We keep getting asked for a motor that turns a satellite dish along the arc, so a household can watch many satellites with one dish. I'd like you to design that positioner: it sits between the mast and the dish and runs off the receiver. We're a components maker with our own lines and toolroom, and we'd build 30,000 a year for the dish brands. Tooling is fine at that number, but the works cost should land near 30 euros.

It has to carry a 1.2 m dish, 12 kg with its arm, and swing it 75 degrees east and west at 2.5 degrees a second on 18 V. In calm weather it should return to a stored satellite within 0.2 degrees. A 20 m/s wind puts 330 N on the dish clamp and 50 N m about the turning axis. It only has to hold then, but with the power off too. Masts are 35 to 65 mm round. Dish clamps fit a 55 mm round post, need 150 mm of straight length, and their scales read right when that post is plumb. Sites run from latitude 15 to 60, most of them near 50. Keep it under 4 kg, and under 135 mm wide for the retail box.

Power and DiSEqC 1.2 commands come up one RG-6 coax at 13 or 18 V, and a second coax goes on to the converter, both with F connectors. The receiver gives 500 mA and the converter takes 150 of that. One installer on a ladder should mount and aim it with one spanner, and be able to shorten the travel where a wall is in the way. It lives on a roof for ten years, in rain, sun and frost.

## Design

**What weight and wind ask for**

There are two load cases. Parked, the drive must hold the wind's 50 N m and the dish's weight without power. Moving, it must lift the dish. I take the dish's weight at its clamp, centred 150 mm down a post bent by 40 degrees. That is 150 × sin 40 = 96 mm off the turning axis. The worst site is latitude 15, where that axis leans 75 degrees from plumb. At full swing the weight asks 120 N × 0.096 m × sin 75 × sin 75 = 10.8 N m. I aim for 12 N m running. Parked in the wind, that weight makes it 50 + 10.8 = 61 N m.

**Holding with the power off**

A spur or planetary train all the way would be efficient, but the wind would drive it back, so it needs a brake. A worm holds by friction. A single start of module 1.5 on an 18 mm pitch diameter has a lead angle of 4.8 degrees and holds above a friction coefficient of about 0.08. Two starts would need 0.16, which greased steel doesn't promise. I take one start and accept about 42 per cent efficiency.

**From 4,150 rpm to 0.42**

The output needs 0.42 rpm. A small brushed motor at 4,150 rpm drives four spur stages (52/13, 52/13, 59/13, 42/13) and a 42-tooth wheel, 9,853:1 in all. That gives 2.5 degrees a second. With the spur train at 66 per cent, the drive reaches 28 per cent, and 4.5 mN m at the motor gives 12 N m. A second worm instead of the spurs would bring the total to about 18 per cent. The motor would then draw some 285 mA just to run, all that its limit allows.

Not all of the 18 V reaches the motor. A Schottky diode takes about 0.4 V, and choke, bridge, shunt and limit switches, held to 3 ohms together, another 0.6 V. A motor wound for 18 V would then turn the dish at 2.4 degrees a second at most, so this one is wound to reach 4,150 rpm at 17 V. At 12 N m it draws 191 mA instead of 180.

The converter leaves 350 mA, of which the logic takes 30 and the Hall switch on the motor 5. A motor limit of 312 mA would leave only 3 mA for its own tolerance. It is set at 285 mA, which a tolerance of 10 per cent takes to 314 at most, and gives about 19 N m at the dish.

Tooth loads grow toward the worm, so the motor pinion is moulded nylon, the next two gears are moulded acetal, and the last two are sintered steel. Every 13-tooth pinion has a profile shift of +0.3 against undercut.

**The worm lies across the box**

A worm lying lengthwise beside the wheel puts its 35 mm gear out at the side. A box kept central on the mast would then be about 122 mm wide, and some 147 mm over bracket and bolt heads. Lying across, behind the wheel, the worm leaves a box 93 mm wide and 119 mm over the bolt heads. Motor and spur train also lie across, behind the worm, as one module on two stamped plates.

**Wheel teeth**

At 61 N m the tooth force is 61 / 0.0315 = 1.9 kN. On a 10 mm face that bends a root with 1,937 / (10 × 1.5 × 0.39) = 330 MPa. A bronze wheel would take about a quarter of a kilo of bronze, some 2.50 euros of the 30. The cost aim decides for forged C45 with plain helical teeth, hobbed and hardened to 50 HRC, on a hardened C45 worm. The price is near-point contact. I estimate 2,100 to 2,700 MPa standing and 1,200 to 1,500 MPa running, so wear in molybdenum grease must be tested.

**Play, counting and limits**

The wheel is cut with 0.15 mm of backlash, which is 0.27 degrees at the dish and too much. A screw and a sintered bell crank therefore shift the worm's near bush up to 0.6 mm toward the wheel. That moves the mesh about 0.39 mm and can close 0.28 mm of play. A sprung zinc wedge takes up end play. Both bushes are sintered bronze, and a ball thrust bearing at each end takes the 1.9 kN, still to be checked against its static rating.

A Hall switch counts a four-pole magnet on the motor shaft. At 27 motor turns a degree and two pulses a turn, a step is 0.02 degrees. A potentiometer on the output would keep its place without power, but would have to resolve 0.2 degrees in 150. Instead, a cam on the stop disc resets the count at zero.

Two acetal lugs on that disc open the limit switches, and each can be moved up to 50 degrees to shorten the travel on its side. A diode across each switch lets the drive back away. But the lugs are reached only with the post taken off and with hex keys, and the two limits stay at least 50 degrees apart. With the dish up, that is 12 kg coming loose on a ladder. So the board also stores the east and west limits that DiSEqC 1.2 lets a receiver set, and stops the motor at them.

**Shaft and dish post**

Wind on the clamp puts 330 N × 0.184 m = 61 N m on two bearings 41 mm apart, about 1.5 kN on the upper and 1.8 kN on the lower. Tooth forces bring each to a little over 2 kN. A 6004 below and a 6203 above, rated at about 5 and 4.75 kN static, carry it on a C45 shaft.

The post bends 40 degrees, so it hangs plumb at latitude 50. Elsewhere it leans, and the dish's clamp is set to 40 degrees less a small correction for latitude, not to the true elevation. In 2 mm steel tube it would weigh about 610 g and still need a socket welded in. Cast in A356 with a 3.2 mm wall, the same length weighs about 325 g, and socket, bosses and end flare come with it. Gravity casting over a sand core suits the bent hollow. A shoulder screw draws the slit socket onto the shaft.

**Gripping the mast and setting latitude**

The bracket is one 3 mm S355 stamping. Two ridges in its web and two toothed jaws grip the mast, drawn together by M8 U-bolts.

Wind and weight put about 85 N m on the tilt joint. Pivot bolts alone, rubbing at about 6 mm radius, would hold some 13 N m. A second pair runs in slots at 89 mm radius. At 12 N m each clamps with 7.5 kN, and the two hold 2 × 7,500 × 0.15 × 0.089 = 200 N m.

**Castings, water and electronics**

Housing and cover are die-cast A380 with 3 mm walls, faced and bored where they locate. At 30,000 a year the dies replace most of the machining. A floor web 15 mm high ties the worm's pedestals together, because the thrust acts 32 mm above the floor. An EPDM gasket is squeezed from 1.5 to 1.2 mm, the shaft has a lip seal, and 3 mm holes drain and vent the case. Both boards need lacquer against damp, which isn't in the model yet.

The main board lies in the rear of the housing with both F sockets through the floor. The coaxes loop down under rubber boots and run to the mast. No wire inside the case crosses the driven joint; the second coax needs slack on its way to the converter, to follow the dish; the model still runs it down the mast.

**Assembly and service**

Almost everything drops into the open housing from above: board and switches, then the shaft with its disc and wheel, then the worm set, then the motor module on two M4 screws. The cover closes it with six screws from below. Mesh and end play are set through a plugged hole in the cover's side. The post and bracket go on last.

**Check against the brief**

*Met:*
- Swing is 75 degrees each way.
- The slots cover latitudes 5 to 70.
- Masts of 35 to 65 mm fit between ridges and jaws.
- One coax brings power and commands, and a second F socket feeds the converter.
- Width is 119 mm.
- The post is 55 mm with 168 mm straight, and plumb at latitude 50.
- A 13 mm spanner fits every mounting and aiming bolt.
- Mass is specified at 3.6 kg, from a tally of the pieces. That is under 4, and must be weighed.
- Travel can be shortened from the receiver, with the dish up and without a tool.
- Speed is 2.5 degrees a second with 18 V at the F socket: 18 − 0.4 − 0.6 = 17 V, for which the motor is wound.

*To be tested or changed:*
- Current: 314 + 30 + 5 = 349 mA of the 350 left. The logic's 30 must be measured, and the motor's limit lowered if it is more.
- Carrying the dish: 12 N m running against 10.8 leaves little at latitude 15, and a dish's weight may lie further from the axis than its clamp. The dish brands must say where it lies.
- Holding 61 N m: the post's socket grips to an estimated 53 N m before the screw's shoulder takes over. At 61 it slips within the shoulder's play, so it needs a stronger clamp. The worm must not creep in gusts; if it does, it needs a larger pitch diameter.
- Grip on the mast: an estimated 135 N m on a 44 mm mast and 107 on a 35 mm one, against 330 N × 0.31 m = 102 N m plus part of the wind's 50 N m. The jaw nuts need more than their 6 N m, as far as jaws and mast allow.
- Return within 0.2 degrees: all play at the wheel's teeth must stay under 0.11 mm.
- Ten years outdoors: paint, rubber and the wheel's wear.

*Not costed:* the 30 euros. Die castings, stampings, sintered and moulded gears and the steel wheel serve it. All pieces and the assembly must be priced before release.

*Trade-offs:* at its current limit the motor gives about 19 N m, so it cannot always bring the dish back in a 20 m/s wind. In that wind the bush seats may also give 0.16 mm, about 0.3 degrees at the dish. The stored travel limits rest on the count: if it is lost, they are off until the dish next passes zero, and it could hit the wall. This stays open: the board must then drive to zero first, guided by the zero switch.

design.py (build123d, millimetres) builds the pieces and their assembly, and ends with product, the parts list, where each made piece names the folder of its shop programs. Its other words: bodies: what moves as one, the first standing still; joins: how the copies of a body hold; joints: a tree, each at 0 in the pose drawn; holds_by: the pair that keeps a setting, or hand, or load; flexible: thin and springy; stops: copies that meet at the end of a range; couples: gears, screws, belts and cables; followers: pushed along until they touch; cables: drawn only; order: each copy with the way it comes from, and how far; show: about six seconds of the product at work; stands: false if it is held, hung or bolted down; mounted: what a wall, door or bench holds; prop: only held or worked on; in_place: wound, tied or threaded where it sits; carries: the load of its use; yearly: how many are made in a year; spec: the ratings, loads, sizes and flows of such a product; drives: what moves each axis; tools: tool points with their payload. Part 1 of 3:

FILE: design.py
"""Satellite dish positioner: mast bracket, worm gearbox and bent dish tube."""
import functools
import math

from build123d import *


def sin(a):
    return math.sin(math.radians(a))


def cos(a):
    return math.cos(math.radians(a))


def tan(a):
    return math.tan(math.radians(a))


def polar(r, a, centre=(0, 0)):
    return (centre[0] + r * cos(a), centre[1] + r * sin(a))


# ---- Axes
MAST_D, MAST_TOP = 44, 462
PIVOT_X, PIVOT_Z = 55.5, 451
ELEVATION = 40  # as set for latitude 50
TILT_RANGE = (-20, 45)  # 65 degrees of slot: elevations of 20 to 85
SWING = 75  # east and west

# ---- Bracket, about the pivot
SHEET, SHEET_R = 3, 4.5
BRACKET_HALF, WEB_X = 52, -31
CHEEK_TOP, CHEEK_BOTTOM = 8.5, -102
CHEEK = [(48, CHEEK_BOTTOM, 8), (86, -71, 20), (89, -44, 15), (12, CHEEK_TOP, 10)]  # corners: x, z, radius
RIDGE_V, RIDGE_H, RIDGE_BACK, WING_STEP = 48, 15.8, 52, 2.3  # two ridges of the web seat masts of 35 to 65 mm clear of the flat between them
RIDGE_Y = (MAST_D / 2 / cos(RIDGE_V) - PIVOT_X - WEB_X) / tan(RIDGE_V) + SHEET / 2 * tan(RIDGE_V / 2)
WING_X = WEB_X - WING_STEP  # the flats outside the ridges
PIVOT_HOLE, SLOT_R, SLOT_W, LOCK_ANGLE = 8.4, 89, 9, -78
SLOT_ENDS = [LOCK_ANGLE + a for a in TILT_RANGE]
TICK_R, TICK_L, TICK_W, TICK_DEEP, TICK_STEP = 75, 5, 0.8, 0.2, 5
U_D, U_HALF, U_R, U_LEG, U_THREAD, U_CHAMFER = 8, 42, 10, 129, 85, 0.6
U_LEVELS = (-11, -91)
U_HOLE, U_HOLE_Y = 10, 41.8  # the U-bolt's bends seat on the holes' inner edges, close to its legs
U_SEAT = math.degrees(math.asin((U_HOLE_Y - U_HOLE / 2 - U_HALF + U_R) / (U_R - U_D / 2)))
U_X = WING_X + SHEET + U_R - (U_R - U_D / 2) * cos(U_SEAT)
JAW_T, JAW_R, JAW_H, JAW_DEEP, JAW_HALF, JAW_BACK = 3, 4.5, 31, 28, 54, -36
JAW_V, JAW_PITCH, JAW_TOOTH, JAW_LAND, JAW_HOLE = 45, 4.5, 1.4, 1, 9  # the first tooth meets a 35 mm mast, the last one of 65 mm
WASHER_T, SPRING_WASHER = 1.6, (8.4, 18, 2)  # ISO 7089; DIN 6796: bore, outside, thickness

# ---- Gearbox: x toward the nose, z up the output shaft, origin on the shaft at the seam
HALF, REAR, CORNER_R, WALL, DRAFT = 46.5, -125.5, 18, 3, 1.5
RIB_DRAFT, BLEND = 1, 0.8
GASKET_T, GASKET_FREE, GASKET_W, GASKET_INSET = 1.2, 1.5, 3.2, 0.1
RIM, BOTTOM = -GASKET_T, -28
FLOOR = BOTTOM + WALL
CREST_X, CREST_Z, ARCH_FRONT, ARCH_REAR, COVER_EDGE, COVER_CORNER, REAR_LEAN = -62, 57, 150, 80, 15, 21, 21
PIVOT = (-76, 61)
LOCK_WAY = LOCK_ANGLE - ELEVATION
LOCK = polar(SLOT_R, LOCK_WAY, PIVOT)
BOSS_FACE = BRACKET_HALF - SHEET  # the cheeks are drawn as their bolts clamp them
EAR_R, EAR_IN, EAR_WEB = 7.5, 37.5, 4
LOCK_BOSS_R, LOCK_BOSS_IN, LOCK_THREAD = 6.6, 28.5, 13.5
LOCK_PAD, LOCK_PAD_DEEP, LOCK_PAD_DRAFT = 11, 17, 1  # an oval pad reaches across the slot and bears on 113 mm2
RING_D, RING_IN_D, RING_Z = 71, 63, -32
SEAM_INSET = 7
CASE_SCREWS = [(x, side * y) for x, y in (polar(HALF - SEAM_INSET, 50), (-15, HALF - SEAM_INSET), (-100, HALF - SEAM_INSET)) for side in (-1, 1)]
CASE_SEAT_Z, CASE_THREAD, CASE_WASHER_T = -6, 9.5, 1
DOWELS = [(HALF - 6.5, 0), (REAR + 6.5, 0)]
DOWEL_D, DOWEL_SLIP, DOWEL_L = 3, 3.05, 10
PIN_GRIP = 0.03  # the seat of a pressed pin is reamed so much under size
STOCK, RIM_STOCK, FORGE_STOCK, FORGE_DRAFT = 0.4, 0.8, 1.2, 6  # stock is left on cast and forged faces that are machined
DRAIN_D, DRAINS = 3, [(REAR + 5.3, side * 12) for side in (-1, 1)]  # in the corner that is lowest at every elevation; they also vent the case

# ---- Output shaft and worm wheel
SHAFT_D, SHAFT_END, COLLAR_D = 20, -57, 25
SPIGOT_D, LOW_JOURNAL_D, TOP_JOURNAL_D = 19.98, 20.01, 16.99  # the lower bearing passes the spigot and is pressed on (m5); the upper one slides on (g5)
WHEEL_SEAT_D = 20.03  # H7/s6: at its loosest the press fit alone carries 70 N m, and the key backs it
LOW_BEARING, LOW_BEARING_Z = (20, 27, 42, 12), -24  # 6004: bore, inner ring, outside, width
TOP_BEARING, TOP_BEARING_Z = (17, 24.4, 40, 12), 17  # 6203
TOP_SEAT_D = TOP_BEARING[2] - 0.02  # N7; the lower bearing slides into an H7 seat
SEAL_D, SEAL_W, SEAL_Z, SHIM_T = 30, 5, -29.5, 0.5
WORM_MODULE, WHEEL_TEETH, WORM_PITCH_D = 1.5, 42, 18
WORM_LEAD = math.pi * WORM_MODULE
LEAD_ANGLE = math.degrees(math.atan(WORM_MODULE / WORM_PITCH_D))  # under 5 degrees: the worm holds the dish
WORM_X, WORM_Z = -(WORM_MODULE * WHEEL_TEETH + WORM_PITCH_D) / 2, 7
WHEEL_D, WHEEL_W, WHEEL_WEB, WHEEL_RIM_R, WHEEL_BACKLASH = WORM_MODULE * (WHEEL_TEETH + 2), 10, 3, 25.5, 0.15
WHEEL_LOW, WHEEL_TOP = WORM_Z - WHEEL_W / 2, WORM_Z + WHEEL_W / 2
HUB_D, HUB_LOW, HUB_TOP, WHEEL_BORE, WHEEL_LEAD_IN = 32, -8.5, 14, 20, 0.7
KEY_W, KEY_L, KEY_SEAT, KEY_WAY = 6, 20, 3.5, 2.8  # DIN 6885 A
KEY_Z = (HUB_LOW + HUB_TOP) / 2
CLIP_T, CLIP_GROOVE_D, CLIP_GROOVE_W = 1.2, 19, 1.3  # DIN 471

# ---- Stop disc, limit stops and switches
STOP_R, STOP_ANGLE, STOP_ADJUST, STOP_SLOT = 27, 90 - SWING, 50, 3.2
DISC_T, DISC_R, DISC_HALF, DISC_CORNER, DISC_SEAT_D, DISC_FLAT, DISC_PLAY = 1.5, 31, 82, 1, 23, 10.3, 0.05
DISC_Z = HUB_LOW - DISC_T  # clamped between the shaft's collar and the wheel's hub
CAM_LOW, CAM_HIGH, CAM_RAMP = 26.5, 29.3, 30  # the zero cam is high on one side of zero and low on the other
DOG_R, DOG_H, DOG_HALF, DOG_RISE, DOG_BACK, DOG_SEAT, DOG_PEG, DOG_POCKET, DOG_DRAFT = 31.5, 7, 6, 3, 5, 2, 8.5, 5.55, 0.6
STOP_SLOTS = [(start - DOG_PEG, start + STOP_ADJUST + DOG_PEG) for start in (STOP_ANGLE, -STOP_ANGLE - STOP_ADJUST)]
SWITCH_L, SWITCH_H, SWITCH_T, SWITCH_PITCH, SWITCH_OFFSET, SWITCH_PINS = 12.8, 6.5, 5.8, 6.5, 4, 5.08
SWITCH_X, SWITCH_Y, SWITCH_Z = -3, 32.3, -7  # of the plunger's root
PLUNGER_R, PLUNGER_OUT, PLUNGER_TRIP, PLUNGER_STROKE = 0.8, 2.4, 0.8, 2.1  # a limit switch opens just past the swing; the stop's crest presses it 1.6 at most
SWITCH_HOLES = [(SWITCH_OFFSET + s * SWITCH_PITCH / 2, SWITCH_H - 1.5) for s in (-1, 1)]
SWITCH_SCREWS = [(SWITCH_X + x, side * (SWITCH_Y + y)) for side in (-1, 1) for x, y in SWITCH_HOLES]
ZERO_X, ZERO_Z = -30.3, DISC_Z + (DISC_T - SWITCH_T) / 2  # the zero switch, under the worm
ZERO_SCREWS = [(ZERO_X - y, x) for x, y in SWITCH_HOLES]
LEAD_D, NOTCH_X, NOTCH_Y, NOTCH_Z = 1.2, -14, 27, -16  # the switches' wires, and the notch that holds them under the stops
ACCESS_D, ACCESS = 4, [polar(STOP_R, side * STOP_ANGLE) for side in (-1, 1)]

# ---- Worm, its bushes and the two backlash adjusters
WORM_D, WORM_ROOT_D, WORM_HALF = WORM_PITCH_D + 2 * WORM_MODULE, WORM_PITCH_D - 2.5 * WORM_MODULE, 11
WORM_BODY_D, WORM_CHAMFER, BUSH_BORE, JOURNAL_D = 12.4, 2.5, 8, 7.96
THRUST_D, THRUST_W, THRUST_RACE, THRUST_PLAY = 16, 5, 1.5, 0.05  # F8-16M, one at each end
WORM_ENDS, NEAR_THRUST, GEAR_SHOULDER, FAR_THRUST = (-25, 42.5), -17, 27.5, 33.5
NEAR_SHOULDER = NEAR_THRUST + SHIM_T + THRUST_W
GEAR_SEAT_D, GEAR_FLAT = 10, 4.3
BUSH_W, BLOCK_W, FLANGE_T, FLANGE_HALF, FIXED_BUSH_L, BUSH_EAR_T, BUSH_EAR_HALF, BUSH_HOLE = 12, 20, 2, 15, 9, 3, 16.8, 3.2
POCKET_D, POCKET_DEEP = THRUST_D + 0.15, THRUST_W - 0.5  # the far thrust bearing lies in the fixed bush
BUSH_LOW, FAR_POST_TOP = WORM_Z - BUSH_W / 2, WORM_Z + BLOCK_W / 2 - BUSH_EAR_T
BUSH_SCREWS = [(WORM_X + s * 13.3, 38.6) for s in (-1, 1)]
FAR_POST_HALF, FAR_POST_BACK = 16.2, 42.7
SLIDING_BUSH_L, BUSH_SLOPE, BUSH_TRAVEL = 9, 5, 0.6
BUSH_RIB_Y = -21.5
ANVIL_Y, ANVIL_T, PLATE_Z, PLATE_T = -31.5, 5, 23.5, 2
PLATE_SCREWS = [(WORM_X + s * 14.8, -29.5) for s in (-1, 1)]
CRANK_PIN, CRANK_PIN_D, CRANK_PIN_L, CRANK_Z, CRANK_HUB_R = (WORM_X - 13.2, -14.5), 4, 28, 4, 4.5
TIE_X, TIE_T, TIE_TOP, TIE_BLEND, TIE_DRAFT = CRANK_PIN[0], 3.6, -10, 6, 2  # a web on the floor ties the two pedestals together against the worm's thrust
TIE_DRAINS = [(TIE_X + 4.3, side * 6) for side in (-1, 1)]  # they empty the room ahead of the web
CRANK_PIN_DEEP = CRANK_Z + CRANK_PIN_L - PLATE_Z - PLATE_T
CRANK_H, CRANK_STEP, CRANK_BORE = PLATE_Z - CRANK_Z - 0.1, WORM_Z + THRUST_D / 2 + 0.5 - CRANK_Z, 4.1
ADJUST_Z, MESH_SCREW_X, PLAY_SCREW_X = 17.5, WORM_X - 3.5, WORM_X + 3.5
WEDGE_HALF, WEDGE_LOW, WEDGE_TOP, WEDGE_LIP_Z = 11, 3, 21.5, 20
SPRING_D, SPRING_WIRE, SPRING_COILS, SPRING_FREE, SPRING_HOLE_DEEP = 3, 0.35, 14, 14, 8
SPRING_FITTED = PLATE_Z - WEDGE_TOP + SPRING_HOLE_DEEP
SPRINGS = [(WORM_X + s * 8.3, -28.3) for s in (-1, 1)]
PLUG_D, PLUG_HOLE = 14, 11

# ---- Motor and spur train: 52/13 x 52/13 x 59/13 x 42/13 = 235, and 9,853 with the worm
PINION_TEETH, CLUSTER_TEETH, THIRD_TEETH, FINAL_TEETH = 13, 52, 59, 42
FINE, COARSE, SHIFT, BACKLASH = 0.5, 0.8, 0.3, 0.06
THIRD_AT = polar(COARSE * (PINION_TEETH + FINAL_TEETH) / 2, 180, (WORM_X, WORM_Z))
SECOND_AT = polar(FINE * (PINION_TEETH + THIRD_TEETH) / 2, 120, THIRD_AT)
FIRST_AT = polar(FINE * (PINION_TEETH + CLUSTER_TEETH) / 2, 180, SECOND_AT)
MOTOR_AT = polar(FINE * (PINION_TEETH + CLUSTER_TEETH) / 2, 235, FIRST_AT)
GEAR_PINS = [FIRST_AT, SECOND_AT, THIRD_AT]
PIN_D, PIN_L, GEAR_BORE, END_PLAY = 3, 30, 3.2, 0.25
LUG_Y, LUG_T, LUG_HALF, LUG_HOLE = 37, 3, 3.2, 3.1  # the third gear's pin ends in a lug of the housing
FRAME_T, MOTOR_FACE, STANDOFF_L, STANDOFF_D = 1.5, 10, 25, 4.2
FRAME_IN, FRAME_OUT = MOTOR_FACE + FRAME_T, MOTOR_FACE + STANDOFF_L
SHORT, MIDDLE, LONG = 3, 7, 11  # spacers
CLUSTER_W, THIRD_W, FINAL_W = 3, 4, FAR_THRUST + POCKET_DEEP - THRUST_W - GEAR_SHOULDER
CLUSTER_L = FRAME_OUT - FRAME_IN - SHORT - LONG - 2 * END_PLAY
THIRD_L = FRAME_OUT - FRAME_IN - LONG - 2 * END_PLAY
PINION_L, PINION_Y, PINION_BORE = 5, 13.5, 1.93  # tight on the knurled shaft
GEAR_BUSH_D, GEAR_BUSH_L = 5, 4  # ISO 2795
STANDOFFS = [(-82.5, 1), (-56.5, 29)]
MOTOR_D, MOTOR_L, MOTOR_SHAFT_D, MOTOR_BOSS_D, MOTOR_PCD = 24.4, 30.8, 2, 6.4, 17  # 370 frame
MOTOR_SCREW_ANGLES = (145, 325)
MOTOR_TAGS = [(0, -9.5), (0, 9.5)]
FOOT_Z, FOOT_X, FOOT_HALF, FOOT_END, FOOT_R, FOOT_HOLE, FRAME_LOW = -8.5, -66.5, 7.5, -15, 2, 4.5, -3.5
FOOT_SCREWS = [(FOOT_X, 2), (FOOT_X, -10)]
MOTOR_PLATE = [(-52.5, FRAME_LOW, 2), (-51, 34.5, 5), (-92, 30, 10), (-110.5, 19, 8), (-110.5, FRAME_LOW, 8)]
GEAR_PLATE = [(-58.3, 1.5, 4), (-58.3, 19, 4), (-51, 25, 4), (-51, 34.5, 5), (-94, 28, 5), (-88.5, -5, 5)]
KEEPER = [(-61, -35, 3), (-20.5, -35, 3), (-20.5, -25, 3), (-46, -8.5, 3), (-59.5, -8.5, 3), (-61, -24, 3)]

# ---- Boards, ports and controls
PCB_T, BOARD_Z, BOARD_X, BOARD_HALF = 1.6, -17, (-115, -71.5), 27.5
BOARD_SCREWS = [(-109, -22), (-109, 22), (-77, 0)]
PORTS = [(-87, -14), (-87, 14)]  # receiver, converter
F_D, F_PITCH, F_END, F_LEG, F_HOLE = 9.525, 0.794, -41, 3.5, 1.3  # F port, 3/8-32 UNEF
F_PLUG_Z, F_PLUG_L, COAX_D = -34, 20, 6.8  # RG-6
BOOT_RING_D, BOOT_RING_H, BOOT_L, BOOT_WALL = 21, 5, 32, 1.5
BUTTON, LED, RESET = (-105, 7), (-105, -3), (-105, -10)
BUTTON_HOLE, LED_HOLE, PINHOLE = 8, 3.5, 2
KEYPAD_AT, KEYPAD_SIZE, KEYPAD_T, KEYPAD_SQUEEZE, KEY_HEIGHT = (-105, -1), (14, 32), 1.2, 0.45, 2.9
SENSOR_R, SENSOR_TAB, SENSOR_TAB_HALF, SENSOR_HOLE, TAG_HOLE = 12, 21, 8, 6.5, 1.5
MOTOR_PLUG_X, SWITCH_PLUG_Y, SENSOR_PLUG_X = -81, 15, 16.5
MAGNET_D, MAGNET_T, MAGNET_GAP = 14, 3, 2.2

# ---- Dish tube
TUBE_D = 55  # seat for a 55 mm dish clamp, 168 long
TUBE_WALL = 3.2
TUBE_BEND = 40  # the tube hangs plumb at 40 degrees of elevation
TUBE_TOP, TUBE_KNEE, TUBE_BEND_R, TUBE_L = -33, -60, 70, 208
TUBE_COLLAR_D, TUBE_COLLAR_H, FLARE_D, FLARE_H, FLARE_RIM = 60, 4.5, 67, 14, 4
CROSS_Z, CROSS_SEAT, CROSS_BOSS_D, CROSS_BOSS_FACE = -46.5, 17.5, 22, 28.5
CROSS_HEAD_D, CROSS_HEAD_H, CROSS_SHANK_D, CROSS_SHANK_L, CROSS_THREAD_L = 16, 7, 9.98, 30, 13  # ISO 7379
CROSS_BORE, CROSS_BORE_DEEP, CROSS_HOLE = 10.02, CROSS_SHANK_L + 0.5, 8.4  # reamed for the screw's shoulder, drilled for its thread
SOCKET_D, SOCKET_BORE, SOCKET_SLIT = 28, 20.03, 2  # the socket is slit into two jaws, which the cross bolt draws onto the shaft

# ---- The dish's own clamp, about the tube's axis at its U-bolt; without the reflector and its support
CLAMP_DOWN, CLAMP_HALF, CLAMP_T, CLAMP_U_HALF, CLAMP_U_X, CLAMP_U_LEG, CLAMP_BACK = 150, 40, 2, 49, 37, 137, -40
CLAMP_PLATE = [(0, -44, 0), (115, -44, 2), (119, -34, 2), (139, -40, 25), (166, -36, 10), (173, -19, 10), (151, 51, 6), (0, 51, 0)]
CLAMP_V, CLAMP_JAW_T = 12, 2.5
CLAMP_BORDER = [(126, 49, 2), (149, 49, 3), (170, -19, 0), (159, -19, 0), (147, 21, 3), (126, 21, 10)]
CLAMP_PIVOT, CLAMP_SLOT_R, CLAMP_STEP, CLAMP_BEAD = (140, 35), 61, 26, 1.2
CLAMP_BOLTS = [CLAMP_PIVOT, polar(CLAMP_SLOT_R, -91, CLAMP_PIVOT)]
TAPE_Z, TAPE_W, COAX_X = 206, 17, 25.3

GEARBOX = Pos(PIVOT_X, 0, PIVOT_Z) * Rot(0, -ELEVATION, 0) * Pos(-PIVOT[0], 0, -PIVOT[1])
TUBE_AXIS = Pos(0, 0, TUBE_KNEE) * Rot(0, TUBE_BEND, 0)
COARSE_PITCH = {2: 0.4, 3: 0.5, 4: 0.7, 8: 1.25}
TAP_DRILL = {2: 1.6, 3: 2.5, 4: 3.3, 8: 6.8}
REAM_STOCK, REAM_PAST = 0.12, 0.6
ON_BASE = (Align.CENTER, Align.CENTER, Align.MIN)
UNDER_TOP = (Align.CENTER, Align.CENTER, Align.MAX)

# Tapped holes of the lower housing, from above: places, top, thread, depth of thread
HOUSING_TAPS = [
    (SWITCH_SCREWS, SWITCH_Z, 2, 5),
    (ZERO_SCREWS, ZERO_Z, 2, 5),
    (BOARD_SCREWS, BOARD_Z, 3, 5.5),
    (BUSH_SCREWS, FAR_POST_TOP, 3, 6),
    (PLATE_SCREWS, PLATE_Z, 3, 7),
    (FOOT_SCREWS, FOOT_Z, 4, 8),
]
FLOOR_HOLES = [*((p, ACCESS_D) for p in ACCESS), *((p, DRAIN_D) for p in DRAINS + TIE_DRAINS), (RESET, PINHOLE)]


# ---------------------------------------------------------------- features and outlines
def drilled_depth(d, thread):
    """The tap drill runs on two pitches past the thread."""
    return thread + 2 * COARSE_PITCH[d]


def pilot_drill(d):
    """The stock drill, in steps of 0.1, that leaves the reamer its cut."""
    return math.floor(10 * (d - REAM_STOCK)) / 10


def outline(corners, plane=Plane.XY):
    """A polygon of corners (x, y, radius)."""
    with BuildSketch() as sketch:
        Polygon(*[c[:2] for c in corners], align=None)
        for x, y, r in corners:
            if r:
                fillet(sketch.vertices().sort_by_distance((x, y, 0))[0], r)
    return plane * Face(sketch.face().outer_wire()) if sketch.face().normal_at().Z > 0 else plane * -sketch.face()


def turned(profile, mode=Mode.ADD, at=Location()):
    """Revolves a profile of (radius, z) about z."""
    with BuildPart() as body:
        with BuildSketch(Plane.XZ):
            Polygon(*profile, align=None)
        revolve(axis=Axis.Z)
    add(body.part.moved(at), mode=mode)


def post(places, d, tip, root, draft=RIB_DRAFT, mode=Mode.ADD):
    """Round bosses or core pins, d across at the tip and growing toward the root."""
    grown = d / 2 + abs(tip - root) * tan(draft)
    with Locations(*[(x, y, min(tip, root)) for x, y in places]):
        Cone(*((grown, d / 2) if tip > root else (d / 2, grown)), abs(tip - root), align=ON_BASE, mode=mode)


def rib(xs, ys, tip, root, r=1.2, draft=RIB_DRAFT, mode=Mode.ADD, at=Location()):
    """A rib or pad between xs and ys at its tip, growing toward the root."""
    faces = []
    for z, grown in ((tip, 0), (root, abs(tip - root) * tan(draft))):
        with BuildSketch(Plane(origin=(sum(xs) / 2, sum(ys) / 2, z))) as level:
            RectangleRounded(abs(xs[1] - xs[0]) + 2 * grown, abs(ys[1] - ys[0]) + 2 * grown, r + grown)
        faces.append(level.sketch.face().moved(at))
    loft(faces, ruled=True, mode=mode)


def block(xs, ys, zs, mode=Mode.ADD):
    with Locations((sum(xs) / 2, sum(ys) / 2, sum(zs) / 2)):
        Box(*(abs(b - a) for a, b in (xs, ys, zs)), mode=mode)


def drilled(at, d, depth, point=118):
    """A hole down the z of its place, ending in the drill's point."""
    turned([(0, 1), (d / 2, 1), (d / 2, -depth), (0, -depth - d / 2 / tan(point / 2))], Mode.SUBTRACT, at)


def tapped(at, d, thread):
    drilled(at, TAP_DRILL[d], drilled_depth(d, thread))
    with Locations(at):
        Cylinder(d / 2, thread, align=UNDER_TOP, mode=Mode.SUBTRACT)


def reamed(at, d, depth):
    """The pilot drill runs on a little past the reamer."""
    drilled(at, pilot_drill(d), depth + REAM_PAST)
    with Locations(at):
        Cylinder(d / 2, depth, align=UNDER_TOP, mode=Mode.SUBTRACT)


def facing(x, y, z, side):
    """A place whose z points along y, to that side."""
    return Pos(x, y, z) * Rot(-90 * side, 0, 0)


def teeth(module, count, shift=0.0, backlash=BACKLASH, addendum=1.0):
    """Involute teeth of 20 degrees, one of them on +x."""
    pitch = module * count / 2
    base, tip, root = pitch * cos(20), pitch + module * (addendum + shift), pitch - module * (1.25 - shift)
    thickness = module * (math.pi / 2 + 2 * shift * tan(20)) - backlash

    def half_angle(r):
        pressure = math.acos(min(base / r, 1))
        return math.degrees(thickness / 2 / pitch + tan(20) - math.radians(20) - math.tan(pressure) + pressure)

    start = max(base, root + 0.1 * module)
    flank = [(r, half_angle(r)) for r in (start, 0.55 * start + 0.45 * tip, tip)]
    step, edges = 360 / count, []
    for middle in (k * step for k in range(count)):
        rising, falling = [polar(r, middle - a) for r, a in flank], [polar(r, middle + a) for r, a in flank[::-1]]
        foot = flank[0][1]
        edges += [Edge.make_three_point_arc(*rising), Edge.make_three_point_arc(rising[2], polar(tip, middle), falling[0]), Edge.make_three_point_arc(*falling)]
        edges.append(Edge.make_three_point_arc(falling[2], polar(root, middle + step / 2), polar(start, middle + step - foot)))
    return Face(Wire(edges))


def in_mesh(phase, count, at, other_count, other_at):
    """The turn of the other gear at which its gaps face this gear's teeth."""
    line = -math.degrees(math.atan2(other_at[1] - at[1], other_at[0] - at[0]))
    return line + 180 - (180 - (line - phase) * count) / other_count


def folded(path, thickness, radius):
    """The section of a sheet bent along that middle line."""
    with BuildSketch() as section:
        with BuildLine():
            FilletPolyline(*path, radius=radius + thickness / 2)
        trace(line_width=thickness)
    return section.sketch


def plan(inset, z, rear=REAR, half=HALF, corner=CORNER_R):
    """The gearbox seen along its shaft: a round nose, straight sides and rounded rear corners."""
    side = half - inset
    with BuildSketch(Plane.XY.offset(z)) as sketch:
        with BuildLine():
            FilletPolyline((0, side), (rear, side), (rear, -side), (0, -side), radius=corner - inset)
            ThreePointArc((0, -side), (side, 0), (0, side))
        make_face()
    return sketch.sketch.face()


# ---------------------------------------------------------------- mast bracket
def bracket_path():
    """The sheet's middle line, from the middle of the web to the tip of a cheek."""
    x, wing, y = WEB_X + SHEET / 2, WING_X + SHEET / 2, BRACKET_HALF - SHEET / 2
    crest = RIDGE_Y + RIDGE_H / tan(RIDGE_V)
    return [(x, RIDGE_Y), (x - RIDGE_H, crest), (wing, crest + (RIDGE_H - WING_STEP) / tan(RIDGE_BACK)), (wing, y), (100, y)]


def scale_angles():
    return range(SLOT_ENDS[0], SLOT_ENDS[1] + 1, TICK_STEP)


def make_bracket():
    half = bracket_path()
    with BuildPart() as bracket:
        extrude(Plane.XY.offset(CHEEK_BOTTOM) * folded([(x, -y) for x, y in half[::-1]] + half, SHEET, SHEET_R), CHEEK_TOP - CHEEK_BOTTOM, dir=(0, 0, 1))
        extrude(outline([(-60, CHEEK_BOTTOM, 0), *CHEEK, (-60, CHEEK_TOP, 0)], Plane.XZ), 60, both=True, mode=Mode.INTERSECT)
        with BuildSketch(Plane.XZ):
            Circle(PIVOT_HOLE / 2)
            SlotArc(Edge.make_circle(SLOT_R, start_angle=SLOT_ENDS[0], end_angle=SLOT_ENDS[1]), SLOT_W)
        extrude(amount=60, both=True, mode=Mode.SUBTRACT)
        for side in (-1, 1):
            # Elevation scale on one cheek, latitude scale on the other
            with BuildSketch(Plane.XZ.offset(side * BRACKET_HALF)):
                with Locations(*[Location(polar(TICK_R, a), a) for a in scale_angles()]):
                    Rectangle(TICK_L, TICK_W)
            extrude(amount=TICK_DEEP, both=True, mode=Mode.SUBTRACT)
        with BuildSketch(Plane.YZ.offset(WING_X)):
            with Locations(*[(side * U_HOLE_Y, z) for side in (-1, 1) for z in U_LEVELS]):
                Circle(U_HOLE / 2)
        extrude(amount=2 * SHEET, both=True, mode=Mode.SUBTRACT)
    return bracket.part


def u_bolt(half, leg, radius):
    """Its back lies on the y axis, its legs point to -x."""
    with BuildPart() as bolt:
        with BuildLine():
            FilletPolyline((-leg, -half), (0, -half), (0, half), (-leg, half), radius=radius)
        with BuildSketch(Plane.YZ.offset(-leg)):
            with Locations((-half, 0)):
                Circle(U_D / 2)
        sweep()
        chamfer(bolt.edges().filter_by(GeomType.CIRCLE).group_by(Axis.X)[0], U_CHAMFER)
    return bolt.part


def make_u_bolt():
    return u_bolt(U_HALF, U_LEG, U_R)


def jaw_edge(radius, back, vee, deep, half):
    """Corners (x, y, radius) of a jaw's toothed V. Its second tooth meets a tube of that radius at the angle vee, and its round bottom clears every tube that the teeth hold."""
    apex = (-back - radius / cos(vee), 0)

    def on_flank(along, sunk=0):
        return polar(sunk, 180 - vee, polar(along, 90 - vee, apex))

    first, mouth = radius * tan(vee) - JAW_PITCH, (deep - apex[0]) / sin(vee)
    points = [(*on_flank(first), 0)]
    for k in range(1, math.floor((mouth - first - JAW_LAND) / JAW_PITCH) + 1):
        points += [(*on_flank(first + (k - 0.5) * JAW_PITCH, JAW_TOOTH), 1.5), (*on_flank(first + k * JAW_PITCH), 0)]
    points += [(*on_flank(mouth), 2), (deep, half, 6)]
    return [(x, -y, r) for x, y, r in points[::-1]] + [(*apex, (first - JAW_LAND) / tan(vee))] + points


def jaw(radius, back, vee, height, deep, half, holes, thickness, bend):
    """A channel with its back on x = 0."""
    with BuildPart() as channel:
        z = (height - thickness) / 2
        extrude(Plane.XZ * folded([(deep + 1, -z), (thickness / 2, -z), (thickness / 2, z), (deep + 1, z)], thickness, bend), half, both=True)
        extrude(outline([(-1, -half, 0), *jaw_edge(radius, back, vee, deep, half), (-1, half, 0)]), height, both=True, mode=Mode.INTERSECT)
        with BuildSketch(Plane.YZ):
            with Locations((-holes, 0), (holes, 0)):
                Circle(JAW_HOLE / 2)
        extrude(amount=thickness, mode=Mode.SUBTRACT)
    return channel.part


def make_jaw():
    return jaw(MAST_D / 2, JAW_BACK, JAW_V, JAW_H, JAW_DEEP, JAW_HALF, U_HALF, JAW_T, JAW_R)


# ---------------------------------------------------------------- gearbox castings
@functools.cache
def tub(inset):
    """The lower housing's skin, or with an inset the room inside it."""
    low = BOTTOM + inset
    taper = (RIM - low) * tan(DRAFT)
    with BuildPart() as body:
        loft([plan(inset, RIM, REAR + inset), plan(inset + taper, low, REAR + inset + taper)], ruled=True)
        fillet(body.edges().group_by(Axis.Z)[0], max(3 - inset, 1.5))
    return body.part


@functools.cache
def hood(inset):
    """The cover's skin, or with an inset the room inside it: one arch from nose to tail, with broadly rounded edges."""
    top, rear = CREST_Z + 3, REAR + inset / cos(REAR_LEAN)
    with BuildPart() as body:
        loft([plan(inset, 0, rear), plan(inset, top, rear + top * tan(REAR_LEAN), HALF - top * tan(DRAFT), COVER_CORNER)], ruled=True)
        with BuildSketch(Plane.XZ):
            with BuildLine():
                front = CenterArc((CREST_X, CREST_Z - ARCH_FRONT), ARCH_FRONT - inset, 40, 50)
                back = CenterArc((CREST_X, CREST_Z - ARCH_REAR), ARCH_REAR - inset, 90, 75)
                Polyline(front @ 0, (60, -5), (-130, -5), back @ 1)
            make_face()
        extrude(amount=HALF + 5, both=True, mode=Mode.INTERSECT)
        brow = [e for e in body.edges() if min(v.Z for v in e.vertices()) > 1 and (e @ 0.5 - Vector(CREST_X, 0, CREST_Z - inset)).length > 0.1]
        fillet(brow, COVER_EDGE - inset)
    return body.part


def tie_web(root):
    # From the crank's post to the rear post of the fixed bush, blending up into both
    near, far = CRANK_PIN[1] + 3, FAR_THRUST + FLANGE_T - STOCK
    with BuildPart() as web:
        rib((TIE_X - TIE_T / 2, TIE_X + TIE_T / 2), (CRANK_PIN[1], LUG_Y), TIE_TOP + TIE_BLEND, root, 1, TIE_DRAFT)
        extrude(outline([(near, TIE_TOP, TIE_BLEND), (far, TIE_TOP, TIE_BLEND), (far, 0, 0), (near, 0, 0)], Plane.YZ.offset(TIE_X)), TIE_T, both=True, mode=Mode.SUBTRACT)
    return web.part


@functools.cache
def housing_fittings():
    # Bosses, posts and ribs that stand on the lower housing's floor
    root, seat_top = FLOOR - 1, LOW_BEARING_Z + LOW_BEARING[3]
    with BuildPart() as inside:
        post([(0, 0)], LOW_BEARING[2] + 2 * WALL, seat_top, root, DRAFT)
        for angle, reach in ((0, 39), (-50, 35), (50, 35), (-140, 40), (140, 50), (180, 62)):
            rib((23, reach), (-1.2, 1.2), FLOOR + 6, root, 1, 3, at=Rot(0, 0, angle))
        post(CASE_SCREWS, 12, RIM, root, DRAFT)
        rib((DOWELS[0][0] - 3.2, HALF), (-3.2, 3.2), RIM, root, 3)
        rib((REAR, DOWELS[1][0] + 3.2), (-3.2, 3.2), RIM, root, 3)
        post(BOARD_SCREWS, 6.4, BOARD_Z, root, 2)
        post(FOOT_SCREWS, 7.5, FOOT_Z, root)
        rib((FOOT_X - 1.5, FOOT_X + 1.5), [y for _, y in FOOT_SCREWS], FOOT_Z - 1, root)
        for side in (-1, 1):
            (first, y), (second, _) = SWITCH_SCREWS[2:]
            rib((first - 2.2, second + 2.2), (side * (y - 2.2), side * (y + 2.2)), SWITCH_Z, root, 2.1)
            rib((NOTCH_X - 1.2, NOTCH_X + 1.2), (side * 18, side * 36), NOTCH_Z + 3, root, 1, 3)
            rib((NOTCH_X - 4, NOTCH_X + 4), (side * (NOTCH_Y - LEAD_D), side * (NOTCH_Y + LEAD_D)), NOTCH_Z - 2, NOTCH_Z + 4, 0.5, 3, Mode.SUBTRACT)
            rib((REAR, LOCK[0] + LOCK_BOSS_R), (side * LOCK_BOSS_IN, side * HALF), LOCK[1] + LOCK_BOSS_R, root, 2, 3)
        (x, first), (_, second) = ZERO_SCREWS
        rib((x - 2.2, x + 2.2), (first - 2.2, second + 2.2), ZERO_Z, root, 2.1, 2)
        # Far pedestal: two posts for the fixed bush, tied to the wall, and the lug for the third gear's pin
        for x, y in BUSH_SCREWS:
            xs = sorted((WORM_X + math.copysign(BLOCK_W / 2 - STOCK, x - WORM_X), WORM_X + math.copysign(FAR_POST_HALF, x - WORM_X)))
            rib(xs, (FAR_THRUST + FLANGE_T - STOCK, FAR_POST_BACK), FAR_POST_TOP + STOCK, root)
            rib(xs, (y, HALF), RIM - 1, root)
        x, z = THIRD_AT
        rib((x - LUG_HALF, BUSH_SCREWS[0][0]), (LUG_Y, LUG_Y + LUG_T), z + 4.5, root)
        rib((BUSH_SCREWS[1][0], CASE_SCREWS[3][0]), (LUG_Y + LUG_T, HALF), RIM - 1, root)
        # Near pedestal: the wedge's anvil between two posts, the sliding bush's rail and the crank's post
        rib([x for x, _ in PLATE_SCREWS], (ANVIL_Y - ANVIL_T, ANVIL_Y), PLATE_Z, root)
        for x, y in PLATE_SCREWS:
            rib((x - 3.1, x + 3.1), (ANVIL_Y - ANVIL_T + 0.5, y + 3.1), PLATE_Z, root, 3)
        for s in (-1, 1):
            rib((WORM_X + s * 8.5, WORM_X + s * 11.5), (-HALF, ANVIL_Y - 2), RIM - 1, root)
        stop_x = WORM_X + BUSH_W / 2 + BUSH_TRAVEL
        rib((CRANK_PIN[0], stop_x), (BUSH_RIB_Y - 1.8, BUSH_RIB_Y + 1.8), BUSH_LOW + STOCK, root)
        rib((stop_x - STOCK, stop_x + 3), (BUSH_RIB_Y - 2.2, BUSH_RIB_Y + 2.2), WORM_Z + 2, root)
        rib((CRANK_PIN[0] - 3.5, CRANK_PIN[0] - 0.5), (ANVIL_Y + 2, CRANK_PIN[1]), BUSH_LOW, root)
        rib((CRANK_PIN[0] - 3, CRANK_PIN[0] + 3), (ANVIL_Y + 2, CRANK_PIN[1]), BUSH_LOW - 1, root)
        post([CRANK_PIN], 7.4, CRANK_Z, root)
        add(tie_web(root))
    return inside.part


def rim_band(z, height, width, mode=Mode.ADD):
    """A band of that width round the gearbox's plan."""
    with BuildPart() as band:
        extrude(plan(0, z), height)
        extrude(plan(width, z, REAR + width), height, mode=Mode.SUBTRACT)
    add(band.part, mode=mode)


def lock_pad(side):
    """The oval that a lock bolt draws against the cheek; its long axis lies across the slot."""
    faces = []
    for deep in (0, LOCK_PAD_DEEP):
        grown = deep * tan(LOCK_PAD_DRAFT)
        with BuildSketch(Plane.XZ.offset(side * (deep - BOSS_FACE))) as level:
            with Locations(LOCK):
                Ellipse(LOCK_PAD + grown, LOCK_BOSS_R + grown, rotation=LOCK_WAY)
        faces.append(level.sketch.face())
    with BuildPart() as pad:
        loft(faces, ruled=True)
        add(tub(WALL / 2), mode=Mode.SUBTRACT)
    return pad.part


@functools.cache
def housing_casting():
    """The lower housing as it leaves the die."""
    seat_top = LOW_BEARING_Z + LOW_BEARING[3]
    with BuildPart() as clip:
        add(tub(WALL / 2))
        extrude(plan(WALL + 0.3, RIM, REAR + WALL + 0.3), PLATE_Z + 2)
    with BuildPart() as housing:
        add(tub(0))
        add(tub(WALL), mode=Mode.SUBTRACT)
        add(housing_fittings() & clip.part)
        rim_band(RIM, RIM_STOCK, WALL)
        post(CASE_SCREWS, 7, STOCK, RIM - 1)  # collars limit the gasket's squeeze
        # Underside: drip ring with the angle scale, seal boss and the boots' flanges
        post([(0, 0)], RING_D, RING_Z, BOTTOM + 1, 4)
        post([(0, 0)], RING_IN_D - 1, BOTTOM, RING_Z - 1, 5, Mode.SUBTRACT)
        post([(0, 0)], SEAL_D + 2 * WALL, RING_Z, BOTTOM + 1, 4)
        post(PORTS, BOOT_RING_D, BOTTOM - BOOT_RING_H, BOTTOM + 1, 2.5)
        post(PORTS, BOOT_RING_D - 4, BOTTOM, BOTTOM - BOOT_RING_H - 1, 4.5, Mode.SUBTRACT)
        fillet([e for e in housing.edges() if e.is_closed and abs(e.center().Z - BOTTOM) < 0.01], BLEND)
        for angle in range(-SWING, SWING + 1, 15):
            tick = outline([(-0.6, RING_Z - 0.1, 0), (0.6, RING_Z - 0.1, 0), (0, RING_Z + 0.5, 0)], Plane.YZ.offset(RING_IN_D / 2 - 1))
            extrude(tick.rotate(Axis.Z, angle), 6, mode=Mode.SUBTRACT)
        for side in (-1, 1):
            face = facing(LOCK[0], side * BOSS_FACE, LOCK[1], side)
            add(lock_pad(side))
            turned([(0, 1), (3.1, 1), (2.3, -14), (0, -14)], Mode.SUBTRACT, face)
        # Cored holes
        turned([(0, seat_top + 1), (LOW_BEARING[2] / 2 - 0.3, seat_top + 1), (LOW_BEARING[2] / 2 - 0.9, LOW_BEARING_Z + STOCK), (SEAL_D / 2 - 0.3, LOW_BEARING_Z + STOCK), (SEAL_D / 2 - 0.8, SEAL_Z + STOCK), (11.3, SEAL_Z + STOCK), (11, RING_Z), (0, RING_Z)], Mode.SUBTRACT)
        post(CASE_SCREWS, 7.4, CASE_SEAT_Z, RING_Z - 1, 2, Mode.SUBTRACT)
        post(CASE_SCREWS, 4.4, STOCK, CASE_SEAT_Z, 3.5, Mode.SUBTRACT)
        for places, d in ((PORTS, F_D + 0.2), ([BUTTON], BUTTON_HOLE), ([LED], LED_HOLE)):
            post(places, d, FLOOR, BOTTOM, 5, Mode.SUBTRACT)
    return housing.part


def make_housing():
    seat_top = LOW_BEARING_Z + LOW_BEARING[3]
    with BuildPart() as housing:
        add(housing_casting())
        # The rim and the collars are faced in one set-up
        rim_band(RIM, RIM_STOCK, WALL + 0.1, Mode.SUBTRACT)
        with Locations(*CASE_SCREWS):
            Cylinder(4, 1, align=ON_BASE, mode=Mode.SUBTRACT)
        # Seats of the 6004 bearing and the lip seal, with their lead-in
        r = LOW_BEARING[2] / 2
        turned([(0, seat_top), (r + 0.5, seat_top), (r, seat_top - 0.5), (r, LOW_BEARING_Z), (SEAL_D / 2 + 0.5, LOW_BEARING_Z), (SEAL_D / 2, LOW_BEARING_Z - 0.5), (SEAL_D / 2, SEAL_Z), (0, SEAL_Z)], Mode.SUBTRACT)
        # Seats of the worm's bushes
        posts = (WORM_X - FAR_POST_HALF - 1, WORM_X + FAR_POST_HALF + 1)
        block(posts, (FAR_THRUST, HALF - WALL), (FAR_POST_TOP, FAR_POST_TOP + 1), Mode.SUBTRACT)
        block((WORM_X - BLOCK_W / 2, WORM_X + BLOCK_W / 2), (FAR_THRUST, HALF - WALL), (BUSH_LOW - 0.5, FAR_POST_TOP), Mode.SUBTRACT)
        block(posts, (FAR_THRUST, FAR_THRUST + FLANGE_T), (BUSH_LOW - 0.5, FAR_POST_TOP), Mode.SUBTRACT)
        block((CRANK_PIN[0] - 0.2, WORM_X + BUSH_W / 2 + BUSH_TRAVEL), (BUSH_RIB_Y - 2.7, BUSH_RIB_Y + 2.7), (BUSH_LOW, WORM_Z + 3), Mode.SUBTRACT)
        for places, top, d, thread in HOUSING_TAPS:
            for x, y in places:
                tapped(Pos(x, y, top), d, thread)
        for x, y in DOWELS:
            reamed(Pos(x, y, RIM), DOWEL_D - PIN_GRIP, DOWEL_L / 2)
        reamed(Pos(*CRANK_PIN, CRANK_Z), CRANK_PIN_D - PIN_GRIP, CRANK_PIN_DEEP)
        with Locations(facing(THIRD_AT[0], LUG_Y + LUG_T / 2, THIRD_AT[1], 1)):
            Cylinder(LUG_HOLE / 2, LUG_T + 1, mode=Mode.SUBTRACT)
        for side in (-1, 1):
            tapped(facing(LOCK[0], side * BOSS_FACE, LOCK[1], side), 8, LOCK_THREAD)
        for x, d in ((MESH_SCREW_X, 4), (PLAY_SCREW_X, 3)):
            with Locations(facing(x, ANVIL_Y - ANVIL_T / 2, ADJUST_Z, -1)):
                Cylinder(d / 2, ANVIL_T + 1, mode=Mode.SUBTRACT)
        for (x, y), d in FLOOR_HOLES:
            with Locations((x, y, BOTTOM)):
                Cylinder(d / 2, WALL + 1.5, align=ON_BASE, mode=Mode.SUBTRACT)
    return housing.part


@functools.cache
def cover_casting():
    """The cover as it leaves the die."""
    seat_top = TOP_BEARING_Z + TOP_BEARING[3] + SHIM_T
    with BuildPart() as inside:
        post([(0, 0)], TOP_BEARING[2] + 2 * WALL, TOP_BEARING_Z, CREST_Z, DRAFT)
        r = TOP_BEARING[2] / 2
        turned([(0, TOP_BEARING_Z), (r - 0.3, TOP_BEARING_Z), (r - 0.8, seat_top - STOCK), (r - 2, seat_top - STOCK), (r - 3.5, CREST_Z), (0, CREST_Z)], Mode.SUBTRACT)
        for side in (-1, 1):
            rib((-1.2, 1.2), (side * (r + 1), side * HALF), TOP_BEARING_Z + 4, CREST_Z, 1, DRAFT)
        rib((r + 1, HALF), (-1.2, 1.2), TOP_BEARING_Z + 1, CREST_Z, 1, DRAFT)
        rib((PIVOT[0] - 1.2, PIVOT[0] + 1.2), (-HALF, HALF), CREST_Z - 13, CREST_Z, 1, 3)
        for x, y in CASE_SCREWS:
            rib((-3.6, 9), (-3.6, 3.6), 0, CREST_Z, 3.5, 0.7, at=Location((x, y), math.degrees(math.atan2(y, max(x, 0)))))
        rib((DOWELS[0][0] - 3.2, HALF + 4), (-3.2, 3.2), 0, CREST_Z, 3)
        rib((REAR - 4, DOWELS[1][0] + 3.2), (-3.2, 3.2), 0, CREST_Z, 3)
    with BuildPart() as ears:
        for side in (-1, 1):
            foot = PIVOT[1] - 22
            web = outline([(PIVOT[0] - 21, foot, 0), (PIVOT[0] + 21, foot, 0), (PIVOT[0], PIVOT[1] + 14.5, EAR_R + 0.5)], Plane.XZ)
            with BuildPart(mode=Mode.PRIVATE) as ear:
                extrude(web, HALF, both=True)
                rib((PIVOT[0] - 30, PIVOT[0] + 30), (side * EAR_IN, side * (EAR_IN + EAR_WEB)), PIVOT[1] + 10, foot, 1, DRAFT, Mode.INTERSECT)
            add(ear.part)
            face = facing(PIVOT[0], side * BOSS_FACE, PIVOT[1], side)
            turned([(0, 0), (EAR_R - 0.5, 0), (EAR_R, EAR_IN + 2 - BOSS_FACE), (0, EAR_IN + 2 - BOSS_FACE)], at=face)
            turned([(0, 1), (3.1, 1), (2.5, -9), (0, -9)], Mode.SUBTRACT, face)
    with BuildPart() as cover:
        add(hood(0))
        add(ears.part)
        add(hood(WALL), mode=Mode.SUBTRACT)
        add(inside.part & hood(WALL / 2))
        extrude(cover.faces().sort_by(Axis.Z)[0], RIM_STOCK)
    return cover.part


def make_cover():
    r, seat_top = TOP_SEAT_D / 2, TOP_BEARING_Z + TOP_BEARING[3] + SHIM_T
    with BuildPart() as cover:
        add(cover_casting())
        split(bisect_by=Plane.XY, keep=Keep.TOP)  # the rim is faced
        turned([(0, TOP_BEARING_Z), (r + 0.5, TOP_BEARING_Z), (r, TOP_BEARING_Z + 0.5), (r, seat_top), (0, seat_top)], Mode.SUBTRACT)  # seat of the 6203 bearing
        for x, y in CASE_SCREWS:
            tapped(Pos(x, y, 0) * Rot(180, 0, 0), 4, CASE_THREAD)
        for x, y in DOWELS:
            reamed(Pos(x, y, 0) * Rot(180, 0, 0), DOWEL_SLIP, DOWEL_L / 2)
        for side in (-1, 1):
            with Locations(facing(PIVOT[0], side * BOSS_FACE, PIVOT[1], side)):
                Cylinder(4, BOSS_FACE - EAR_IN + 1, align=UNDER_TOP, mode=Mode.SUBTRACT)
        with Locations(facing(WORM_X, -HALF, ADJUST_Z, -1)):
            Cylinder(PLUG_HOLE / 2, 2 * WALL, align=UNDER_TOP, mode=Mode.SUBTRACT)
    return cover.part


def make_gasket():
    """Drawn as cut; the collars squeeze it by a fifth."""
    with BuildPart() as gasket:
        extrude(plan(GASKET_INSET, 0, REAR + GASKET_INSET), GASKET_FREE)
        extrude(plan(GASKET_INSET + GASKET_W, 0, REAR + GASKET_INSET + GASKET_W), GASKET_FREE, mode=Mode.SUBTRACT)
    return gasket.part


# ---------------------------------------------------------------- output link
def elbow(radius):
    """A round bar along the tube's middle line."""
    with BuildPart() as bar:
        with BuildLine(Plane.XZ):
            FilletPolyline((0, TUBE_TOP), (0, TUBE_KNEE), polar(TUBE_L, -90 - TUBE_BEND, (0, TUBE_KNEE)), radius=TUBE_BEND_R)
        with BuildSketch(Plane.XY.offset(TUBE_TOP)):
            Circle(radius)
        sweep()
    return bar.part


@functools.cache
def tube_cores():
    # A steel core draws up out of the neck, and a sand core hollows the rest; they meet on the mitre
    mitre = Plane((0, 0, TUBE_KNEE), x_dir=(0, 1, 0), z_dir=(sin(TUBE_BEND / 2), 0, cos(TUBE_BEND / 2)))
    r, low = TUBE_D / 2 - TUBE_WALL, TUBE_KNEE - 15
    within = elbow(r)
    with BuildPart() as neck:
        turned([(0, TUBE_TOP), (r - 0.3, TUBE_TOP), (r - 2.4, low), (0, low)])
        add(within, mode=Mode.INTERSECT)
        split(bisect_by=mitre, keep=Keep.TOP)
        post([(0, 0)], SOCKET_D, TUBE_TOP, low, 2, Mode.SUBTRACT)
        extrude(outline([(-12.5, low, 0), (12.5, low, 0), (11, CROSS_Z + 11.5, 9), (-11, CROSS_Z + 11.5, 9)], Plane.XZ), TUBE_D, both=True, mode=Mode.SUBTRACT)
    with BuildPart() as socket:
        turned([(0, TUBE_TOP), (SOCKET_BORE / 2 - 0.8, TUBE_TOP), (SOCKET_BORE / 2 - 2.3, low), (0, low)])
        rib((-SOCKET_D / 2 - 3, SOCKET_D / 2 + 3), (-SOCKET_SLIT / 2, SOCKET_SLIT / 2), low, TUBE_TOP, 0.5, DRAFT)
        split(bisect_by=mitre, keep=Keep.TOP)
    with BuildPart() as long:
        add(within)
        turned([(0, FLARE_H - TUBE_L), (r - 0.3, FLARE_H - TUBE_L), (FLARE_D / 2 - TUBE_WALL, FLARE_RIM - 1 - TUBE_L), (FLARE_D / 2 - TUBE_WALL, -TUBE_L), (0, -TUBE_L)], at=TUBE_AXIS)
        split(bisect_by=mitre, keep=Keep.BOTTOM)
    return neck.part, socket.part, long.part


@functools.cache
def tube_skin():
    r = TUBE_D / 2
    with BuildPart() as skin:
        add(elbow(r))
        turned([(0, TUBE_TOP), (TUBE_COLLAR_D / 2 - 0.8, TUBE_TOP), (TUBE_COLLAR_D / 2, TUBE_TOP - 0.8), (TUBE_COLLAR_D / 2, TUBE_TOP - TUBE_COLLAR_H + 2), (r - 0.5, TUBE_TOP - TUBE_COLLAR_H), (0, TUBE_TOP - TUBE_COLLAR_H)])
        # The flare keeps a loosened dish from sliding off
        turned([(0, FLARE_H - TUBE_L), (r - 0.3, FLARE_H - TUBE_L), (FLARE_D / 2, FLARE_RIM - TUBE_L), (FLARE_D / 2, 1 - TUBE_L), (FLARE_D / 2 - 1, -TUBE_L), (0, -TUBE_L)], at=TUBE_AXIS)
        for side in (-1, 1):
            turned([(0, 0), (CROSS_BOSS_D / 2 - 0.8, 0), (CROSS_BOSS_D / 2, -0.8), (CROSS_BOSS_D / 2 + 0.5, -5), (0, -5)], at=facing(0, side * CROSS_BOSS_FACE, CROSS_Z, side))
        # Centre line down the tube and pointer for the angle scale
        extrude(TUBE_AXIS * outline([(-r - 0.5, 0, 0), (-r + 0.5, -1, 0), (-r + 0.5, 1, 0)], Plane.XY.offset(FLARE_H + 2 - TUBE_L)), TUBE_L - FLARE_H - 30)
        extrude(outline([(TUBE_COLLAR_D / 2 + 1.5, 0, 0), (r, 3, 0), (r, -3, 0)], Plane.XY.offset(TUBE_TOP - 2.4)), 1.5)
    return skin.part


@functools.cache
def tube_casting():
    """The tube as it leaves the die."""
    deep, head = CROSS_BOSS_FACE + 1 - CROSS_SEAT, CROSS_HEAD_D / 2 + 0.3
    with BuildPart() as tube:
        add(tube_skin())
        for core in tube_cores():
            add(core, mode=Mode.SUBTRACT)
        turned([(0, 0), (head, 0), (head + deep * tan(2), deep), (0, deep)], Mode.SUBTRACT, facing(0, CROSS_SEAT, CROSS_Z, 1))
        with BuildSketch(Plane.XZ.offset(CROSS_SEAT)):
            with Locations((0, CROSS_Z)):
                RegularPolygon(6.6, 6, major_radius=False)
        extrude(amount=deep, taper=-2, mode=Mode.SUBTRACT)
    return tube.part


def make_tube():
    r = SOCKET_BORE / 2
    with BuildPart() as tube:
        add(tube_casting())
        turned([(0, TUBE_TOP), (r + 0.8, TUBE_TOP), (r, TUBE_TOP - 0.8), (r, TUBE_KNEE - 5), (0, TUBE_KNEE - 5)], Mode.SUBTRACT)
        with Locations(facing(0, 0, CROSS_Z, 1)):
            Cylinder(CROSS_HOLE / 2, TUBE_D, mode=Mode.SUBTRACT)
        drilled(facing(0, CROSS_SEAT, CROSS_Z, 1), CROSS_BORE, CROSS_BORE_DEEP)
    return tube.part

# Output shaft, worm wheel, stop disc and limit stops
def shaft_profile():
    """(radius, z) from the tube's end to the top journal."""
    spigot, low, collar, disc, r, top = (d / 2 for d in (SPIGOT_D, LOW_JOURNAL_D, COLLAR_D, DISC_SEAT_D, WHEEL_SEAT_D, TOP_JOURNAL_D))
    seat, step, shoulder, end = LOW_BEARING_Z + LOW_BEARING[3], HUB_LOW - 0.1, TOP_BEARING_Z, TOP_BEARING_Z + TOP_BEARING[3]
    return [(SHAFT_D / 2 - 1, SHAFT_END), (spigot, SHAFT_END + 2.5), (spigot, LOW_BEARING_Z - 1), (low, LOW_BEARING_Z), (low, seat), (collar, seat),
            (collar, DISC_Z), (disc, DISC_Z), (disc, step), (r, step), (r, shoulder - 1), (r - 0.2, shoulder), (top, shoulder), (top, end - 1), (top - 0.7, end)]


def make_shaft():
    profile = shaft_profile()
    with BuildPart() as shaft:
        turned([(0, profile[0][1]), *profile, (0, profile[-1][1])])
        turned([(CLIP_GROOVE_D / 2, HUB_TOP), (SHAFT_D, HUB_TOP), (SHAFT_D, HUB_TOP + CLIP_GROOVE_W), (CLIP_GROOVE_D / 2, HUB_TOP + CLIP_GROOVE_W)], Mode.SUBTRACT)
        with BuildSketch(Plane.YZ.offset(SHAFT_D / 2 - KEY_SEAT)):
            with Locations((0, KEY_Z)):
                SlotOverall(KEY_L, KEY_W, rotation=90)
        extrude(amount=KEY_W, mode=Mode.SUBTRACT)
        block((DISC_FLAT, COLLAR_D), (-COLLAR_D, COLLAR_D), (DISC_Z, HUB_LOW), Mode.SUBTRACT)
        with Locations(facing(0, 0, CROSS_Z, 1)):
            Cylinder(CROSS_BORE / 2, 2 * SHAFT_D, mode=Mode.SUBTRACT)
    return shaft.part


@functools.cache
def wheel_forging():
    """The worm wheel's blank as it leaves the dies, parted in the middle of its web."""
    outer, hub, web, rim = WHEEL_D / 2 + FORGE_STOCK, HUB_D / 2, WHEEL_WEB / 2, WHEEL_W / 2 + FORGE_STOCK
    low, top, lean = HUB_LOW - FORGE_STOCK - WORM_Z, HUB_TOP + FORGE_STOCK - WORM_Z, tan(FORGE_DRAFT)

    def recess(side):
        return [(outer, side * rim, 1.5), (WHEEL_RIM_R + (rim - web) * lean, side * rim, 1.5), (WHEEL_RIM_R, side * web, 3)]

    corners = [(0, low, 0), (hub + FORGE_STOCK, low, 1.5), (hub + FORGE_STOCK - (low + web) * lean, -web, 3), *recess(-1)[::-1], (outer + rim * lean, 0, 0),
               *recess(1), (hub + (top - web) * lean, web, 3), (hub, top, 1.5), (0, top, 0)]
    with BuildPart() as blank:
        revolve(outline([(r, WORM_Z + z, blend) for r, z, blend in corners], Plane.XZ), Axis.Z)
    return blank.part


def make_wheel():
    # 50 N m puts 270 MPa on a root and 2,000 MPa on two flanks, which bear 3,000 standing; at 12 N m they slide under 1,200 MPa at 16 mm/s
    # Helical teeth at the worm's lead angle, hardened to 50 HRC in place of a throat
    twist = math.degrees(tan(LEAD_ANGLE) / (WORM_MODULE * WHEEL_TEETH / 2))  # degrees a millimetre
    reach, r, hub, neck = WHEEL_W / 2 + 0.5, WHEEL_BORE / 2, HUB_D / 2, HUB_D / 2 + 4
    section = Pos(0, 0, WORM_Z - reach) * Rot(0, 0, -twist * reach) * teeth(WORM_MODULE, WHEEL_TEETH, 0, WHEEL_BACKLASH)
    with BuildPart() as wheel:
        add(Solid.extrude_linear_with_rotation(section, (0, 0, WORM_Z - reach), (0, 0, 2 * reach), 2 * twist * reach))
        turned([(0, HUB_LOW), (neck, HUB_LOW), (neck, HUB_TOP), (0, HUB_TOP)])
        add(wheel_forging(), mode=Mode.INTERSECT)
        turned([(r, HUB_LOW + WHEEL_LEAD_IN), (r + WHEEL_LEAD_IN, HUB_LOW), (hub, HUB_LOW), (hub, WHEEL_LOW), (WHEEL_D, WHEEL_LOW), (WHEEL_D, WHEEL_TOP), (neck + 1, WHEEL_TOP), (neck + 1, HUB_TOP), (r, HUB_TOP)], Mode.INTERSECT)
        block((0, SHAFT_D / 2 + KEY_WAY), (-KEY_W / 2, KEY_W / 2), (HUB_LOW, HUB_TOP), Mode.SUBTRACT)
    return wheel.part


def disc_arcs():
    """(radius, from, to) of the stop disc's edge: the stops' sector, and the zero cam's two levels, whose ramp trips the switch at zero."""
    ramp = (PLUNGER_TRIP + PLUNGER_R - PLUNGER_OUT - ZERO_X) * cos(CAM_RAMP) - PLUNGER_R
    foot, crest = (180 - CAM_RAMP + math.degrees(math.acos(ramp / r)) for r in (CAM_LOW, CAM_HIGH))
    return [(DISC_R, -DISC_HALF, DISC_HALF), (CAM_LOW, DISC_HALF + 10, foot), (CAM_HIGH, crest, 355 - DISC_HALF)]


def make_stop_disc():
    """Keyed on the shaft's flat; each limit stop slides in an arc slot."""
    with BuildPart() as disc:
        with BuildSketch() as blank:
            with BuildLine():
                arcs = [CenterArc((0, 0), r, start, end - start) for r, start, end in disc_arcs()]
                for arc, following in zip(arcs, arcs[1:] + arcs[:1]):
                    Line(arc @ 1, following @ 0)
            make_face()
            fillet(blank.vertices(), DISC_CORNER)
            for start, end in STOP_SLOTS:
                SlotArc(Edge.make_circle(STOP_R, start_angle=start, end_angle=end), STOP_SLOT, mode=Mode.SUBTRACT)
        extrude(amount=DISC_T)
        extrude(d_bore(DISC_SEAT_D + 2 * DISC_PLAY, DISC_FLAT + DISC_PLAY), DISC_T, mode=Mode.SUBTRACT)
    return disc.part


def make_limit_stop():
    """A lug with two ramps, about its screw; two pegs key it in the disc's slot, and a hexagon holds its nut."""
    crest = DOG_R - STOP_R
    with BuildPart() as dog:
        levels = []
        for z in (0, DOG_H):
            lean = z * tan(DOG_DRAFT)
            half = [(crest - lean, 1.3, 2), (crest - DOG_RISE - lean, DOG_HALF - lean, 1), (lean - DOG_BACK, DOG_HALF - 1.5 - lean, 1)]
            levels.append(outline([(x, -y, r) for x, y, r in half[::-1]] + half, Plane.XY.offset(z)))
        loft(levels, ruled=True)
        post([polar(STOP_R, a, (-STOP_R, 0)) for a in (-DOG_PEG, DOG_PEG)], STOP_SLOT - 0.3, 0.2 - DISC_T, 0)
        with BuildSketch(Plane.XY.offset(DOG_SEAT)):
            RegularPolygon(DOG_POCKET / 2, 6, major_radius=False, rotation=30)
        extrude(amount=DOG_H, taper=-DOG_DRAFT, mode=Mode.SUBTRACT)
        post([(0, 0)], 3.2, 0, DOG_SEAT, mode=Mode.SUBTRACT)
    return dog.part
